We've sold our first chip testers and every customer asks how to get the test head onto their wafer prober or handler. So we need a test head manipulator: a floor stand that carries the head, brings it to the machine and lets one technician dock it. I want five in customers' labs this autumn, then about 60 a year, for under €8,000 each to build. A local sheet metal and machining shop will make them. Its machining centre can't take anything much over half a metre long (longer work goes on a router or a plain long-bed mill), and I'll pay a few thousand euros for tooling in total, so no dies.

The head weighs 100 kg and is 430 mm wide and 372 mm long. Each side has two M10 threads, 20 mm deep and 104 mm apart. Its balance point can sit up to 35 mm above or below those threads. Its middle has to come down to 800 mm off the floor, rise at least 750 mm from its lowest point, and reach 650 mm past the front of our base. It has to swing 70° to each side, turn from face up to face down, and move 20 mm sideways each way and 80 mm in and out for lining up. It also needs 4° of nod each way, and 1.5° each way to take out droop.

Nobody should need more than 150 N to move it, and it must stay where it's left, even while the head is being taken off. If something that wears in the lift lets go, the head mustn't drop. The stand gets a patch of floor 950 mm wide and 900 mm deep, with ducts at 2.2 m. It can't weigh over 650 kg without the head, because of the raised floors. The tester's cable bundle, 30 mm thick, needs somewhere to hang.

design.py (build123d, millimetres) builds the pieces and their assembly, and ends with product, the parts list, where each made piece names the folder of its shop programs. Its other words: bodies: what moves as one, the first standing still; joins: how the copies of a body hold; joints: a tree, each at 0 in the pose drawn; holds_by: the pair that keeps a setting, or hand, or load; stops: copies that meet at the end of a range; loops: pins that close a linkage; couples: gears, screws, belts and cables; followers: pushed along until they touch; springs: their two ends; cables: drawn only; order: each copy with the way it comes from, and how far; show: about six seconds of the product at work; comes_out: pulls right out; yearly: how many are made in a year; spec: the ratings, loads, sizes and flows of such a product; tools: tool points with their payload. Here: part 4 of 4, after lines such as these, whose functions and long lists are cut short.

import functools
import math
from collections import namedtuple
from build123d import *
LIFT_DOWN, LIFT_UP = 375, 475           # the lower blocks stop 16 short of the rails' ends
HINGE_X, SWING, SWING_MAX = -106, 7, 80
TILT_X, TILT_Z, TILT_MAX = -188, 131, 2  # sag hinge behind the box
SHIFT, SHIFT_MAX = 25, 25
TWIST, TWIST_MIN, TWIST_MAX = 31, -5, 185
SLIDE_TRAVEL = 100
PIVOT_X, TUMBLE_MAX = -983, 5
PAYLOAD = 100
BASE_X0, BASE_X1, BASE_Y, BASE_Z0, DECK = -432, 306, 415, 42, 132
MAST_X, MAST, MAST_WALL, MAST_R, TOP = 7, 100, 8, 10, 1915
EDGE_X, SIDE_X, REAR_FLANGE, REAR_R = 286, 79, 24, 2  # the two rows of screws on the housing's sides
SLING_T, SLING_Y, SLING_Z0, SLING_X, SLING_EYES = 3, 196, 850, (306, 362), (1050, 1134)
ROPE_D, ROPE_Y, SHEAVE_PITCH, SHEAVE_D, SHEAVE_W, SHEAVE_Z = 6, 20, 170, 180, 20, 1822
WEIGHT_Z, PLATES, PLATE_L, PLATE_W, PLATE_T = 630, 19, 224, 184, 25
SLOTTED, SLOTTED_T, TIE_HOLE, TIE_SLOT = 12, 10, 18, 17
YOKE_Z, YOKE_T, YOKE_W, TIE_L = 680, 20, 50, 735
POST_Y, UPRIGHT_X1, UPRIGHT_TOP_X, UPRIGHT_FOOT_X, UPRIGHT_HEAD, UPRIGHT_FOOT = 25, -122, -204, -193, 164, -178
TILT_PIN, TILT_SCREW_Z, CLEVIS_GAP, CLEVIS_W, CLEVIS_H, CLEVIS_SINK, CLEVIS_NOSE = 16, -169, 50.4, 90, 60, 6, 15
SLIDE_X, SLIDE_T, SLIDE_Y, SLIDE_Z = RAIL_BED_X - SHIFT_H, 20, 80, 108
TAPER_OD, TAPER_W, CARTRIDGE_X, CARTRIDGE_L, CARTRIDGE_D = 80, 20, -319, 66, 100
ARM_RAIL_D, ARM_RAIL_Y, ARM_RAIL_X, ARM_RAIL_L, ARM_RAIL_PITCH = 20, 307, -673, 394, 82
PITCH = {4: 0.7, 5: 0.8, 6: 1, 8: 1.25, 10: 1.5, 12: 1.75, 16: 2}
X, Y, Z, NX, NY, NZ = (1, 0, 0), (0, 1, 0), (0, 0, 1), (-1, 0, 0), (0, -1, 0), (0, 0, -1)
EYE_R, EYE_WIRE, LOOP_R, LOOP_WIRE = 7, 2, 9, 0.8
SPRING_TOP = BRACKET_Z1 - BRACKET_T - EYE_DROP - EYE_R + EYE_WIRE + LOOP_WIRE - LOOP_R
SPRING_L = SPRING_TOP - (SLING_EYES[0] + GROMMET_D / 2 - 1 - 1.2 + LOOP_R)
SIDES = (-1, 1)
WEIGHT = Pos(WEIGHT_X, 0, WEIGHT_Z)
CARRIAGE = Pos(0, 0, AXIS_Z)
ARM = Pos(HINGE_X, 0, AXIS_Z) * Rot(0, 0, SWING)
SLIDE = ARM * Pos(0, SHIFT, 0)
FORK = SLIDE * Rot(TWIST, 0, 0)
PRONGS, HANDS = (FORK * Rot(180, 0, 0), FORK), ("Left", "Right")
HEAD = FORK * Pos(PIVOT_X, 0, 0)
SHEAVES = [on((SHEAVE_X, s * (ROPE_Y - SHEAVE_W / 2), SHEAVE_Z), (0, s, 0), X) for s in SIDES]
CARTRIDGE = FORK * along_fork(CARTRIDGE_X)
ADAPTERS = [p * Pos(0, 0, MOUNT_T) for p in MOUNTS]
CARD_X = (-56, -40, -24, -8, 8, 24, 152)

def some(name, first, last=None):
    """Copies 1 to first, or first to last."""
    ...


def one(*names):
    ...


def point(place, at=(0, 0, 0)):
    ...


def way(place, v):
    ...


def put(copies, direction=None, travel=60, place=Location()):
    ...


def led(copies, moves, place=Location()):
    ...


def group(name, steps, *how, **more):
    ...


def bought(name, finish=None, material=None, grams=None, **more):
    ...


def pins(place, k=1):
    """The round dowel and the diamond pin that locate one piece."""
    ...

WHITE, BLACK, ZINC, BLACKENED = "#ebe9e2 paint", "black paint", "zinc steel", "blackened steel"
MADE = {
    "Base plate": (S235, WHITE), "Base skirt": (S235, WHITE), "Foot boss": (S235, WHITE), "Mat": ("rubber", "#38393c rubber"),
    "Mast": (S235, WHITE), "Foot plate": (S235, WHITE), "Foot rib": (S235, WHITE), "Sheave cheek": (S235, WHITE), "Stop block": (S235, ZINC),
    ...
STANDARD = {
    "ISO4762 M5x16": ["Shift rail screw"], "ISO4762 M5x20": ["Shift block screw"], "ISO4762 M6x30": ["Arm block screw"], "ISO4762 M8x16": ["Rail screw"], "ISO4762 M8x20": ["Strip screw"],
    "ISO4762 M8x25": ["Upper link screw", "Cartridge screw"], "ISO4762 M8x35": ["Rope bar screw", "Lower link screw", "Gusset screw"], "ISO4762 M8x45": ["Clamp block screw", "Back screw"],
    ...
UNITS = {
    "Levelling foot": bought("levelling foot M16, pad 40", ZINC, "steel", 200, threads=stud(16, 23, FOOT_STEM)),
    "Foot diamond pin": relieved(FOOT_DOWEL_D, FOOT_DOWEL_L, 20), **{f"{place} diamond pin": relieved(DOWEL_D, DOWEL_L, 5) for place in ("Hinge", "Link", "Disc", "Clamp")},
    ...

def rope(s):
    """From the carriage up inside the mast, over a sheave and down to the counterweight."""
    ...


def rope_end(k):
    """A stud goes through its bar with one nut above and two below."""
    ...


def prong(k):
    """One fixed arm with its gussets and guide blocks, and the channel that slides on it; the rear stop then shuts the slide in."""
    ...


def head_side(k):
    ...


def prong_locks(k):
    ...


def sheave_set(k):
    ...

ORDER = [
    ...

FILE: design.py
    *group("swing arm", [put("Upright-1"), put("Tilt bush-1", NY, 30, ARM), put("Tilt bush-2", Y, 30, ARM), put("Tilt screw-1", X, 90, ARM), put(pins("Link"), NZ, 20), put(pins("Link", 2), Z, 20),
                         *group("lower link", [put("Lower link-1"), put("Swing needle bearing-1", NZ, 30)], NZ), put(some("Lower link screw", 4), NZ),
                         *group("upper link", [put("Upper link-1"), put("Swing needle bearing-2", NZ, 30), put("Swing pad-1", Z, 30)], Z), put(some("Upper link screw", 4), Z)], NX, 100),
    put(some("Hinge pin", 2), Z, 80), put(some("Pin nut", 2), NZ, 30),
    put("Lift shoe-1", X, 110), put("Lift collar-1", NX, 15), put("Knob bearing-1", NX, 15), put("Lift knob-1", NX, 65),
    *group("rope bar", [put("Rope bar-1"), *rope_end(1), *rope_end(2)], X, 80), put("Rope bar screw-1", X, 80),
    # The stack is built up plate by plate on its rods, standing on its buffers, and is pinned to the lock column before the ropes are run.
    put(some("Guide rod", 2), Z, 30), put(some("Weight buffer", 2), Z, TOP - DECK + 10),
    *group("carrier", [put("Weight carrier-1"), put(some("Guide bush", 2), NZ), put(some("Tie rod", 2), Z), put(some("Carrier nut", 2), NZ)], Z, TOP - WEIGHT_Z + 30),

    *[led([f"Weight plate-{k}"], [(0, 0, TIE_L - k * PLATE_T), (PLATE_L + 20, 0, 0)]) for k in range(1, PLATES + 1)], *[put(plate, X, PLATE_L + 20) for plate in some("Slotted weight", SLOTTED)],
    put("Retaining bar-1", Z, 140), put(some("Tie nut", 2), Z, 130), put(some("Yoke nut", 2), Z, 70),
    *group("yoke", [put("Weight yoke-1"), put(some("Guide bush", 3, 4), Z), *rope_end(3), *rope_end(4)], Z, TOP - WEIGHT_Z - YOKE_Z + 40), put(some("Tie nut", 3, 4), Z),
    led(["Lock strip-1"], [(1, 0, 0), (0, 80, 0)]), put(some("Strip screw", 3), X, 80),
    sheave_set(1), sheave_set(2),
    *group("sheaves", [put("Inner spacer-1"), put("@sheave 1", NY), put("@sheave 2", Y), put("Outer spacer-1", NY), put("Outer spacer-2", Y)], Z, 200),
    put("Sheave axle-1", Y, 100), put(some("Axle set screw", 2), X),
    *group("left housing", [put("Left housing-1"), put(some("Small clinch nut", 4), Y, 10)], NY, 130), put(some("Housing screw", 4), X, 260),
    *group("right housing", [put("Right housing-1"), *group("hook", [put("Cable hook-1"), put(some("Hook stud", 2), Y, 15)], Y), put(some("Hook nut", 2), NY, 15)], Y, 130),
    put(some("Housing screw", 5, 8), X, 260),
    *group("rear cover", [put("Rear cover-1"), put(some("Small clinch nut", 5, 8) + some("Large clinch nut", 2), Y, 10), put(some("Small clinch nut", 9, 11), NY, 10),
                          put(some("Small clinch nut", 12, 15), NX, 10), put(some("Large clinch nut", 3, 4), NZ, 10)], X),
    put(some("Edge screw", 3), Y), put("Hatch-1", X), put(some("Hatch screw", 4), X), put("Top cap-1", Z), put(some("Cap screw", 8), Z),
    put("Foot cover-1", NX, 340), put("Foot cover screw-1", NY), put("Foot cover screw-2", Y),
    *group("pocket", [put("Side pocket-1"), put("Pocket floor-1", NZ)], NY), put("Slotted box-1", NY),
    led(some("Side box screw", 4), [(0, -14, 0), (0, 0, 360)]), led(some("Side box screw", 5, 6), [(0, -45, 0), (0, 0, -12), (-60, 0, 0)]), led(some("Side box screw", 7, 8), [(0, -45, 0), (0, 0, -12), (60, 0, 0)]),
    put(some("Trim weight", 5), NY, 120), put("Lock pin-1", Z, 380),
    *group("bracket", [put("Cable bracket-1"), put("Eye screw-1", NZ, 15)], NY), put(some("Bracket screw", 2), NY, 25),
    *group("sling", [put("Sling-1"), put("Grommet-1", Y, 15), put("Grommet-2", NY, 15)], X, 120), put("Sling washer-1", NY), put("Sling screw-1", NY), {"put": ["Sling spring-1"], "in_place": "opened"},
    put("Swing lining-1", Z), put("Sector plate-1", Z), put(some("Sector screw", 3), NX, 30), put("Blanking screw-3", Z),
    *group("swing washer", [put("Large washer-1"), put("Swing lining-2", NZ, 10)], Z), put("Knob bearing-2", Z), put("Swing post-1", Z), put("Swing knob-1", Z, 70),
    *group("box", [put("Box shell-1"), put("Tilt clevis-1", X, 30, ARM), put(some("Clevis screw", 4), NX, 110, ARM), put("Thrust pad-1", X, 30, ARM),
                   put(some("Shift rail", 2), NX, 100, ARM), put(some("Shift rail screw", 8), NX, 110, ARM), led(["Shift shoe-1"], [(0, 0, -10), (-70, 0, 0)], ARM),
                   led(some("Shift block", 2), [(0, -124, 0), (-100, 0, 0)], ARM), led(some("Shift block", 3, 4), [(0, 74, 0), (-100, 0, 0)], ARM),
                   put("Slide plate-1", NX, 70, ARM), put(some("Shift block screw", 16), NX, 70, ARM), put("Spindle-1", NX, 50, ARM), put(some("Spindle screw", 6), NX, 170, ARM),
                   put("Large washer-2", Z), put("Shift knob-1", Z), put("Box cover-1", NX, 120, ARM), put(some("Box cover screw", 10), NX, 30, ARM), put("Dust shield-1", NX, 120, ARM)], NX, 80, ARM),
    put("Tilt pin-1", Y, 115, ARM), put("Tilt washer-1", NY, 25, ARM), put("Tilt nut-1", NY, 25, ARM),
    *group("cradle", [put("Cradle back-1"), put("Bearing cartridge-1", NX, 70, FORK), put(some("Cartridge screw", 6), NX, 40, FORK), put(["Taper bearing cone-1", "Taper bearing cup-1"], X, 30, FORK),
                      put(["Taper bearing cone-2", "Taper bearing cup-2"], NX, 30, FORK), put(pins("Clamp"), NX, 20, FORK), put("Clamp block-1", NX, 30, FORK), put(some("Clamp block screw", 2), NX, 60, FORK),
                      put(some("Stop sleeve", 2), NX, 15, FORK), put("Guide stud-1", NX, 30, FORK), *prong(1), *prong(2)], NX, 110, FORK),
    put("Spindle nut-1", NX, 40, FORK), put(pins("Disc"), NX, 20, FORK), put("Disc shim-1", NX, 40, FORK), put("Twist disc-1", NX, 40, FORK), put(some("Disc screw", 4), NX, 30, FORK),
    put(some("Twist washer", 2), NX, 30, FORK), put("Drag spring-1", NX, 30, FORK), put("Guide nut-1", NX, 30, FORK), put("Twist lever-1", NX, 30, FORK),
    *group("head", [put(one("Test head case", "Test head cage") + some("Test head card", len(CARD_X)) + some("Test head bar", 2)), *head_side(1), *head_side(2)], NX, 260, FORK),
    *prong_locks(1), *prong_locks(2),
]

SLIDES = [(k, f"{hand.lower()} slide", f"{hand} channel-1") for k, hand in enumerate(HANDS, 1)]
TILT_TURNS_IN, TILT_TURNS_OUT = 5, 42
product = {
    "name": "Test head manipulator",
    "yearly": 60,
    "pieces": {**{name: {"folder": name.lower().replace(" ", "_"), "material": material, "finish": finish} for name, (material, finish) in MADE.items()},
               **{name: bought(size, ZINC if name.endswith("screw") and name != "Rail screw" else None) for size, names in STANDARD.items() for name in names}, **UNITS},
    "bodies": {
        "frame": one("Base plate"),
        "counterweight": (one("Weight carrier", "Retaining bar", "Weight yoke", "Lock strip") + some("Weight plate", PLATES) + some("Slotted weight", SLOTTED) + some("Guide bush", 4) + some("Tie rod", 2)
                          + some("Carrier nut", 2) + some("Tie nut", 4) + some("Yoke nut", 2) + some("Strip screw", 3) + some("Rope stud", 3, 4) + some("Rope nut", 7, 12)),
        **{f"sheave {k}": [f"{name}-{k}" for name in ("Sheave", "Sheave bearing outer ring", "Sheave circlip")] for k in (1, 2)},
        "carriage": (one("Carriage", "Tongue", "Rope bar", "Rope bar screw", "Lift shoe", "Lift pad", "Lift lining", "Lift collar", "Knob bearing", "Lift knob", "Thrust bearing", "Thrust washer", "Sector plate")
                     + some("Block shim", 4) + some("Lift block", 4) + some("Lift block screw", 16) + some("Blanking screw", 3) + some("Tongue screw", 3) + some("Rope stud", 2) + some("Rope nut", 6)
                     + some("Hinge block", 2) + pins("Hinge") + pins("Hinge", 2) + some("Hinge washer", 4) + some("Hinge screw", 4) + some("Hinge nut", 4) + some("Hinge pin", 2) + some("Pin nut", 2) + some("Sector screw", 3)),
        "swing arm": (one("Upright", "Lower link", "Upper link", "Swing pad", "Large washer", "Swing post", "Swing knob") + ["Knob bearing-2"] + some("Swing lining", 2) + some("Swing needle bearing", 2)
                      + pins("Link") + pins("Link", 2) + some("Lower link screw", 4) + some("Upper link screw", 4) + some("Tilt bush", 2)),
        "tilt screw": one("Tilt screw"),
        "box": (one("Box shell", "Tilt clevis", "Tilt pin", "Tilt washer", "Tilt nut", "Thrust pad", "Box cover") + some("Clevis screw", 4) + some("Shift rail", 2) + some("Shift rail screw", 8)
                + some("Box cover screw", 10)),
        "side slide": (one("Slide plate", "Shift shoe", "Shift knob", "Spindle", "Dust shield", "Spindle nut", "Disc shim", "Twist disc") + ["Large washer-2"] + some("Shift block", 4)
                       + some("Shift block screw", 16) + some("Spindle screw", 6) + some("Taper bearing cone", 2) + pins("Disc") + some("Disc screw", 4)),
        "fork": (one("Cradle back", "Bearing cartridge", "Clamp block", "Twist lever", "Guide stud", "Drag spring", "Guide nut", "Left arm", "Right arm") + some("Taper bearing cup", 2) + some("Cartridge screw", 6)
                 + pins("Clamp") + some("Clamp block screw", 2) + some("Stop sleeve", 2) + some("Twist washer", 2) + some("Gusset", 4) + some("Gusset screw", 12) + some("Back washer", 12)
                 + some("Back screw", 12) + some("Arm block", 4) + some("Arm block screw", 16) + some("Post shim", 2) + some("Lock post", 2) + some("Lock post screw", 2) + some("Knob washer", 2) + some("Short knob", 2)),
        **{body: ([f"{name}-{k}" for name in ("Arm rail", "Plug", "Pivot block", "Pivot shim", "Tumble sleeve", "Tumble knob", "Tumble shoe")] + [channel, f"Knob washer-{2 + k}"] + some("Channel screw", 9 * k - 8, 9 * k)
                  + [copy for name in ("Tumble needle bearing", "Rail end", "Rail pad", "Rail end screw") for copy in some(name, 2 * k - 1, 2 * k)]) for k, body, channel in SLIDES},
        "head": (one("Test head case", "Test head cage") + some("Test head card", len(CARD_X)) + some("Test head bar", 2) + some("Mount washer", 4) + some("Mount screw", 4) + some("Adapter screw", 8)
                 + [copy for name in ("Mount plate", "Head adapter", "Trunnion", "Tumble plate", "Tumble thrust bearing", "Trunnion washer", "Trunnion circlip") for copy in some(name, 2)]),
    },
    # Welds are MIG fillets; the skirts' seams are butt welds, dressed flush, and the pocket's floor is spot welded.
    "joins": [*[[copy, "Base plate-1", "weld"] for copy in some("Base skirt", 2) + some("Foot boss", 4)], ["Base skirt-1", "Base skirt-2", "weld"], ["Mat-1", "Base plate-1", "glue"],
              *[[copy, "Mast-1", "weld"] for copy in one("Foot plate") + some("Foot rib", 2) + some("Sheave cheek", 2)], *[[rib, "Foot plate-1", "weld"] for rib in some("Foot rib", 2)],
              ["Pocket floor-1", "Side pocket-1", "weld"], *[[copy, "Base plate-1", "press"] for copy in pins("Foot")],
              *[[copy, "Left housing-1", "press"] for copy in some("Small clinch nut", 4)], *[[copy, "Rear cover-1", "press"] for copy in some("Small clinch nut", 5, 15) + some("Large clinch nut", 4)],
              *[[copy, "Cable hook-1", "press"] for copy in some("Hook stud", 2)], *[[copy, "Slotted box-1", "rests"] for copy in some("Trim weight", 5)],
              *[[copy, "Base plate-1", "rests"] for copy in some("Weight buffer", 2)], ["Lock pin-1", "Pocket floor-1", "rests"],
              *[[copy, "Sling-1", "crimp"] for copy in some("Grommet", 2)],
              *[[f"Guide bush-{k}", "Weight carrier-1" if k < 3 else "Weight yoke-1", "press"] for k in range(1, 5)],
              ["Swing needle bearing-1", "Lower link-1", "press"], ["Swing needle bearing-2", "Upper link-1", "press"], ["Swing pad-1", "Upper link-1", "press"],
              ["Dust shield-1", "Spindle-1", "press"], ["Thrust pad-1", "Box shell-1", "press"],
              *[[copy, host, "press"] for place, pairs, host in (("Hinge", 2, "Carriage-1"), ("Link", 2, "Upright-1"), ("Disc", 1, "Spindle-1"), ("Clamp", 1, "Cradle back-1"))
                for k in range(1, pairs + 1) for copy in pins(place, k)],
              ["Lift lining-1", "Lift pad-1", "glue"], ["Swing lining-1", "Swing pad-1", "glue"], ["Swing lining-2", "Large washer-1", "glue"], *[[f"Rail pad-{k}", f"Rail end-{k}", "glue"] for k in range(1, 5)],
              *[join for k in (1, 2) for join in ([f"Sheave bearing outer ring-{k}", f"Sheave-{k}", "press"], [f"Sheave circlip-{k}", f"Sheave-{k}", "snap"], [f"Tilt bush-{k}", "Upright-1", "press"],
                                                  [f"Taper bearing cup-{k}", "Bearing cartridge-1", "press"], [f"Plug-{k}", f"{HANDS[k - 1]} channel-1", "snap"],
                                                  [f"Trunnion-{k}", f"Head adapter-{k}", "press"], [f"Trunnion circlip-{k}", f"Trunnion-{k}", "snap"])],
              *[[f"Tumble needle bearing-{k}", f"Pivot block-{(k + 1) // 2}", "press"] for k in range(1, 5)]],
    "joints": [
        {"name": "lift", "type": "slide", "on": "frame", "moves": "carriage", "at": point(CARRIAGE), "axis": Z, "range": [-LIFT_DOWN, LIFT_UP], "holds_by": ["Lift lining-1", "Mast-1"]},
        {"name": "swing", "type": "hinge", "on": "carriage", "moves": "swing arm", "at": point(ARM), "axis": Z, "range": [-SWING_MAX - SWING, SWING_MAX - SWING], "holds_by": ["Swing lining-1", "Sector plate-1"]},
        {"name": "tilt", "type": "hinge", "on": "swing arm", "moves": "box", "at": point(ARM, (TILT_X, 0, TILT_Z)), "axis": way(ARM, Y), "range": [-TILT_MAX, TILT_MAX]},
        {"name": "side shift", "type": "slide", "on": "box", "moves": "side slide", "at": point(SLIDE, (SLIDE_X, 0, 0)), "axis": way(ARM, Y), "range": [-SHIFT_MAX - SHIFT, SHIFT_MAX - SHIFT],
         "holds_by": ["Shift shoe-1", "Box shell-1"]},
        {"name": "twist", "type": "hinge", "on": "side slide", "moves": "fork", "at": point(CARTRIDGE, (0, 0, CARTRIDGE_L / 2)), "axis": way(FORK, X), "range": [TWIST_MIN - TWIST, TWIST_MAX - TWIST],
         "holds_by": ["Clamp block-1", "Twist disc-1"]},
        *[{"name": body, "type": "slide", "on": "fork", "moves": body, "at": point(PRONGS[k - 1], (ARM_RAIL_X, ARM_RAIL_Y, 0)), "axis": way(FORK, NX), "range": [0, SLIDE_TRAVEL],
           "holds_by": [f"Lock post-{k}", channel]} for k, body, channel in SLIDES],
        {"name": "tumble", "type": "hinge", "on": "left slide", "moves": "head", "at": point(PRONGS[0], (PIVOT_X, ARM_RAIL_Y, 0)), "axis": way(FORK, Y), "range": [-TUMBLE_MAX, TUMBLE_MAX],
         "holds_by": ["Tumble shoe-1", "Tumble plate-1"]},
        {"name": "tilt screw", "type": "screw", "on": "swing arm", "moves": "tilt screw", "at": point(ARM, (UPRIGHT_FOOT_X, 0, TILT_SCREW_Z)), "axis": way(ARM, NX), "pitch": PITCH[16],
         "range": [-360 * TILT_TURNS_OUT, 360 * TILT_TURNS_IN], "comes_out": True},
        {"name": "counterweight", "type": "slide", "on": "frame", "moves": "counterweight", "at": point(WEIGHT), "axis": Z, "range": [-LIFT_UP, LIFT_DOWN]},
        *[{"name": f"sheave {k}", "type": "hinge", "on": "frame", "moves": f"sheave {k}", "at": point(SHEAVES[k - 1], (0, 0, SHEAVE_W / 2)), "axis": Y} for k in (1, 2)],
    ],
    "loops": [{"between": ["head", "right slide"], "at": point(PRONGS[1], (PIVOT_X, ARM_RAIL_Y, 0)), "axis": way(FORK, Y)}],
    "couples": [{"follows": "counterweight", "drive": "lift", "ratio": -1, "cable": True}],
    "followers": [{"joint": "tilt", "between": ["Thrust pad-1", "Tilt screw-1"], "toward": -1}],
    "stops": [{"joint": "lift", "at": -LIFT_DOWN, "between": ["Tongue-1", "Lift buffer-1"]}, {"joint": "lift", "at": LIFT_UP, "between": ["Tongue-1", "Lift buffer-2"]},
              *[stop for s in SIDES for stop in ({"joint": "swing", "at": s * SWING_MAX - SWING, "between": ["Swing pad-1", "Sector plate-1"]},
                                                 {"joint": "side shift", "at": s * SHIFT_MAX - SHIFT, "between": ["Shift shoe-1", "Box shell-1"]},
                                                 {"joint": "tumble", "at": s * TUMBLE_MAX, "between": ["Tumble plate-1", "Tumble sleeve-1"]})],
              {"joint": "twist", "at": TWIST_MIN - TWIST, "between": ["Stop sleeve-1", "Twist disc-1"]}, {"joint": "twist", "at": TWIST_MAX - TWIST, "between": ["Stop sleeve-2", "Twist disc-1"]},
              *[{"joint": body, "at": at, "between": [f"Rail pad-{pad}", f"Arm block-{block}"]} for k, body, _ in SLIDES
                for at, pad, block in ((0, 2 * k - 1, 2 * k), (SLIDE_TRAVEL, 2 * k, 2 * k - 1))]],
    "springs": [{"copy": "Sling spring-1", "from": ["frame", [EDGE_X, -SLING_Y, SPRING_TOP + LOOP_R]], "to": ["frame", [EDGE_X, -SLING_Y, SPRING_TOP - SPRING_L - LOOP_R]]}],
    # No supply, drive or sensor: every axis is moved and locked by hand, but for the tilt, which its self-locking screw sets and holds.
    # The two cables are the counterweight's 6 mm wire ropes (7 x 19, 20 kN each).
    "cables": [rope(s) for s in SIDES],
    "tools": [{"on": "Head adapter-1", "at": point(HEAD), "payload_kg": PAYLOAD}],
    "order": ORDER,
    "show": [{"move": {"lift": 350}, "seconds": 1.2}, {"move": {"swing": -60, "twist": TWIST_MAX - 5 - TWIST}, "seconds": 2},
             {"move": {"side shift": -2 * SHIFT_MAX, "left slide": SLIDE_TRAVEL, "tumble": TUMBLE_MAX, "tilt screw": 900}, "seconds": 1.2},
             {"move": {"lift": -300, "tumble": 0, "tilt screw": 0}, "seconds": 1.5},
             {"move": {"lift": 0, "swing": 0, "twist": 0, "side shift": 0, "left slide": 0}, "seconds": 2}],
    "spec": {"size": [None, None, 1900], "loads": [{"on": "Head adapter-1", "newtons": 5 * PAYLOAD, "way": NZ, "at": point(ADAPTERS[0])}],
             "grams": 1000 * (550 + PAYLOAD)},
}
